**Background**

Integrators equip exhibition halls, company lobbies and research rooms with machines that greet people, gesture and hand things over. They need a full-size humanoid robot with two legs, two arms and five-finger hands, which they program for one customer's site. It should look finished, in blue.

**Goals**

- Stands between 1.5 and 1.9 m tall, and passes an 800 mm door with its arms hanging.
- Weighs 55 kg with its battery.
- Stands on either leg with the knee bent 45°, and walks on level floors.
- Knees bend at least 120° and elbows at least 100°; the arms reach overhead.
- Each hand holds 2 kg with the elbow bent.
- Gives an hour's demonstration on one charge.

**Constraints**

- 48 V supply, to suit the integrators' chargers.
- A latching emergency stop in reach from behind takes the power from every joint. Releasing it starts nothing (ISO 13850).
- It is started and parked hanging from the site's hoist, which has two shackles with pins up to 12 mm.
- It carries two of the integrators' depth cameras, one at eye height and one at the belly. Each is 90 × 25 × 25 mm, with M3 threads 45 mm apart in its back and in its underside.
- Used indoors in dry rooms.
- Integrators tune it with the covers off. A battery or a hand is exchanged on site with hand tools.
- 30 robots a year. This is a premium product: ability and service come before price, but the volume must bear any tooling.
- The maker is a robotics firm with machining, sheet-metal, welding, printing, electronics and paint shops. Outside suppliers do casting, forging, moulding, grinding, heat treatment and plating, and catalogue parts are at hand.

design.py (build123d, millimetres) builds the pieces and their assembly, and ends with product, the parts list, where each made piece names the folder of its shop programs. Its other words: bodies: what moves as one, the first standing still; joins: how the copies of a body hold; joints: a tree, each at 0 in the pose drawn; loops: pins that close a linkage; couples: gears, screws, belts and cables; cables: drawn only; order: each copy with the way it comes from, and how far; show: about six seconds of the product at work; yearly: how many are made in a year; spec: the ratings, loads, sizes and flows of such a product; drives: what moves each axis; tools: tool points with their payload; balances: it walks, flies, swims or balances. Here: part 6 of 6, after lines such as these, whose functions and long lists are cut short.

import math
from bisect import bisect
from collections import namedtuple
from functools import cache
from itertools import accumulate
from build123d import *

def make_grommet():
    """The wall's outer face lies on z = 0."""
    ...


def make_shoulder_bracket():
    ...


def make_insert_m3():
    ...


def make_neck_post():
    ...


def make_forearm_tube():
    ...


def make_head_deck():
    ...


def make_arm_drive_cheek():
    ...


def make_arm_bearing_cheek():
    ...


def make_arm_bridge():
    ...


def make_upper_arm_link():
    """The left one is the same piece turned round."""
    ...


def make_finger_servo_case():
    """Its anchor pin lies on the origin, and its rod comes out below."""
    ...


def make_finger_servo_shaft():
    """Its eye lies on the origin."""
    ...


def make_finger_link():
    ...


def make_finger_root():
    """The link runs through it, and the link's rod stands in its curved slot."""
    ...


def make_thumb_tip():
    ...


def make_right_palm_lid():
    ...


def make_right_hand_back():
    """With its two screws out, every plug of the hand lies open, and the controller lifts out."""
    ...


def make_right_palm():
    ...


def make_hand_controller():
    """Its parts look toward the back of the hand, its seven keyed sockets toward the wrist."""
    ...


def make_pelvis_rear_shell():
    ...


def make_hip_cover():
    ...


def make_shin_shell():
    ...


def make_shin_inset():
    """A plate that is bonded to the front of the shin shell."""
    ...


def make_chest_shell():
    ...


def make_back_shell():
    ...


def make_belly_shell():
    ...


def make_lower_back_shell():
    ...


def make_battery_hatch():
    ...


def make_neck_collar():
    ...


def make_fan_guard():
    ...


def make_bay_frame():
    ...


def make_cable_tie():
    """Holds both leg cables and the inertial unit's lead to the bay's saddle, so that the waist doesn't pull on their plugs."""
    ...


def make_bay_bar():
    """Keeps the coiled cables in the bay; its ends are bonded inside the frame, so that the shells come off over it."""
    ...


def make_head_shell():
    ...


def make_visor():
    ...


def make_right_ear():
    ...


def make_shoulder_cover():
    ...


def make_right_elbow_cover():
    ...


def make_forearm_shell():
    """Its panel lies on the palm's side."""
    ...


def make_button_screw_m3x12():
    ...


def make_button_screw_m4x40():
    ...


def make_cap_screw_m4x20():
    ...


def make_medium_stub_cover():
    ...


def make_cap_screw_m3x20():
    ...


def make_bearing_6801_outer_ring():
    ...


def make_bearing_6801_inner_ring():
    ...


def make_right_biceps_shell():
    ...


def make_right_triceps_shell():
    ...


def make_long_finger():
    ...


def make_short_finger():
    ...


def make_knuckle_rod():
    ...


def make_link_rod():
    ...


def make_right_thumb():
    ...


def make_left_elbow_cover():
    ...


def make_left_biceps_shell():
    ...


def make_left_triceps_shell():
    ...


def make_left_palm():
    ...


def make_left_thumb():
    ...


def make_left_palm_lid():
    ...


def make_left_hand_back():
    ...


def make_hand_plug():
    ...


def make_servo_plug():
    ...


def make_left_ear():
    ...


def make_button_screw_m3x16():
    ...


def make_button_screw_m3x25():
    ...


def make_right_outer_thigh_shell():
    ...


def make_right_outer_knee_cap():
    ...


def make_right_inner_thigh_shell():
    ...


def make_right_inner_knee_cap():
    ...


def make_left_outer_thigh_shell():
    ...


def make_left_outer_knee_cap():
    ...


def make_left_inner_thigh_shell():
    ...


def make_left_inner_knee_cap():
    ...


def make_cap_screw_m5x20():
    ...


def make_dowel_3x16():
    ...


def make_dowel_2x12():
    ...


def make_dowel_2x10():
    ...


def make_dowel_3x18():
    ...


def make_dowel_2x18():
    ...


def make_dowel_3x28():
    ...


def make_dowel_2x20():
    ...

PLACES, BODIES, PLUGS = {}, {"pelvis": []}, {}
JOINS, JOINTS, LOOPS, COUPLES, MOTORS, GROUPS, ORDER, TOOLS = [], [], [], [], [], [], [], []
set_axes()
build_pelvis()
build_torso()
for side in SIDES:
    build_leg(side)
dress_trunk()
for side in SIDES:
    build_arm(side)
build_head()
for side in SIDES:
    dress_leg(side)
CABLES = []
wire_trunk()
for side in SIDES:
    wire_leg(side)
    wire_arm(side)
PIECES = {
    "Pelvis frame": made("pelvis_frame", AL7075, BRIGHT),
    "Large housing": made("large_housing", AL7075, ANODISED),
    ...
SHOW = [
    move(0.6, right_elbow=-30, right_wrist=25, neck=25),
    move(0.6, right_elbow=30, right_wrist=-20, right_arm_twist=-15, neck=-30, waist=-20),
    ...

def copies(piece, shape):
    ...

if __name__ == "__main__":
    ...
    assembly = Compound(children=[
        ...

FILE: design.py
        *copies("Pelvis rear shell", make_pelvis_rear_shell()),  # Pelvis rear shell
        *copies("Grommet", make_grommet()),  # Grommet
        *copies("Button screw M3x12", make_button_screw_m3x12()),  # Button screw M3x12
        *copies("Bay frame", make_bay_frame()),  # Bay frame
        *copies("Cable tie", make_cable_tie()),  # Cable tie
        *copies("Bay bar", make_bay_bar()),  # Bay bar
        *copies("Belly shell", make_belly_shell()),  # Belly shell
        *copies("Lower back shell", make_lower_back_shell()),  # Lower back shell
        *copies("Chest shell", make_chest_shell()),  # Chest shell
        *copies("Back shell", make_back_shell()),  # Back shell
        *copies("Insert M3", make_insert_m3()),  # Insert M3
        *copies("Fan guard", make_fan_guard()),  # Fan guard
        *copies("Battery hatch", make_battery_hatch()),  # Battery hatch
        *copies("Neck collar", make_neck_collar()),  # Neck collar
        *copies("Button screw M4x40", make_button_screw_m4x40()),  # Button screw M4x40
        *copies("Shoulder bracket", make_shoulder_bracket()),  # Shoulder bracket
        *copies("Cap screw M5x20", make_cap_screw_m5x20()),  # Cap screw M5x20
        *copies("Medium stub cover", make_medium_stub_cover()),  # Medium stub cover
        *copies("Arm drive cheek", make_arm_drive_cheek()),  # Arm drive cheek
        *copies("Dowel 3x16", make_dowel_3x16()),  # Dowel 3x16
        *copies("Arm bridge", make_arm_bridge()),  # Arm bridge
        *copies("Cap screw M3x20", make_cap_screw_m3x20()),  # Cap screw M3x20
        *copies("Arm bearing cheek", make_arm_bearing_cheek()),  # Arm bearing cheek
        *copies("Bearing 6801 outer ring", make_bearing_6801_outer_ring()),  # Bearing 6801 outer ring
        *copies("Bearing 6801 inner ring", make_bearing_6801_inner_ring()),  # Bearing 6801 inner ring
        *copies("Upper arm link", make_upper_arm_link()),  # Upper arm link
        *copies("Cap screw M4x20", make_cap_screw_m4x20()),  # Cap screw M4x20
        *copies("Right biceps shell", make_right_biceps_shell()),  # Right biceps shell
        *copies("Right triceps shell", make_right_triceps_shell()),  # Right triceps shell
        *copies("Forearm tube", make_forearm_tube()),  # Forearm tube
        *copies("Forearm shell", make_forearm_shell()),  # Forearm shell
        *copies("Right palm", make_right_palm()),  # Right palm
        *copies("Hand controller", make_hand_controller()),  # Hand controller
        *copies("Finger root", make_finger_root()),  # Finger root
        *copies("Finger servo case", make_finger_servo_case()),  # Finger servo case
        *copies("Finger servo shaft", make_finger_servo_shaft()),  # Finger servo shaft
        *copies("Dowel 2x12", make_dowel_2x12()),  # Dowel 2x12
        *copies("Long finger", make_long_finger()),  # Long finger
        *copies("Finger link", make_finger_link()),  # Finger link
        *copies("Dowel 2x10", make_dowel_2x10()),  # Dowel 2x10
        *copies("Short finger", make_short_finger()),  # Short finger
        *copies("Knuckle rod", make_knuckle_rod()),  # Knuckle rod
        *copies("Link rod", make_link_rod()),  # Link rod
        *copies("Right thumb", make_right_thumb()),  # Right thumb
        *copies("Thumb tip", make_thumb_tip()),  # Thumb tip
        *copies("Dowel 3x18", make_dowel_3x18()),  # Dowel 3x18
        *copies("Dowel 2x18", make_dowel_2x18()),  # Dowel 2x18
        *copies("Dowel 3x28", make_dowel_3x28()),  # Dowel 3x28
        *copies("Dowel 2x20", make_dowel_2x20()),  # Dowel 2x20
        *copies("Right palm lid", make_right_palm_lid()),  # Right palm lid
        *copies("Servo plug", make_servo_plug()),  # Servo plug
        *copies("Hand plug", make_hand_plug()),  # Hand plug
        *copies("Right hand back", make_right_hand_back()),  # Right hand back
        *copies("Left hand back", make_left_hand_back()),  # Left hand back
        *copies("Shoulder cover", make_shoulder_cover()),  # Shoulder cover
        *copies("Right elbow cover", make_right_elbow_cover()),  # Right elbow cover
        *copies("Left elbow cover", make_left_elbow_cover()),  # Left elbow cover
        *copies("Left biceps shell", make_left_biceps_shell()),  # Left biceps shell
        *copies("Left triceps shell", make_left_triceps_shell()),  # Left triceps shell
        *copies("Left palm", make_left_palm()),  # Left palm
        *copies("Left thumb", make_left_thumb()),  # Left thumb
        *copies("Left palm lid", make_left_palm_lid()),  # Left palm lid
        *copies("Neck post", make_neck_post()),  # Neck post
        *copies("Head deck", make_head_deck()),  # Head deck
        *copies("Head shell", make_head_shell()),  # Head shell
        *copies("Right ear", make_right_ear()),  # Right ear
        *copies("Left ear", make_left_ear()),  # Left ear
        *copies("Button screw M3x16", make_button_screw_m3x16()),  # Button screw M3x16
        *copies("Visor", make_visor()),  # Visor
        *copies("Hip cover", make_hip_cover()),  # Hip cover
        *copies("Button screw M3x25", make_button_screw_m3x25()),  # Button screw M3x25
        *copies("Right outer thigh shell", make_right_outer_thigh_shell()),  # Right outer thigh shell
        *copies("Right outer knee cap", make_right_outer_knee_cap()),  # Right outer knee cap
        *copies("Right inner thigh shell", make_right_inner_thigh_shell()),  # Right inner thigh shell
        *copies("Right inner knee cap", make_right_inner_knee_cap()),  # Right inner knee cap
        *copies("Shin shell", make_shin_shell()),  # Shin shell
        *copies("Shin inset", make_shin_inset()),  # Shin inset
        *copies("Left outer thigh shell", make_left_outer_thigh_shell()),  # Left outer thigh shell
        *copies("Left outer knee cap", make_left_outer_knee_cap()),  # Left outer knee cap
        *copies("Left inner thigh shell", make_left_inner_thigh_shell()),  # Left inner thigh shell
        *copies("Left inner knee cap", make_left_inner_knee_cap()),  # Left inner knee cap
    ])

product = {
    "name": "Full-size humanoid robot",
    "yearly": 30,
    "pieces": PIECES,
    "bodies": BODIES,
    "joins": JOINS,
    "joints": JOINTS,
    "loops": LOOPS,
    "couples": COUPLES,
    "drives": MOTORS,
    "tools": TOOLS,
    "balances": True,
    "cables": CABLES,
    "order": GROUPS + ORDER,
    "show": SHOW,
    "spec": {"grams": 55000, "volts": 48},
}
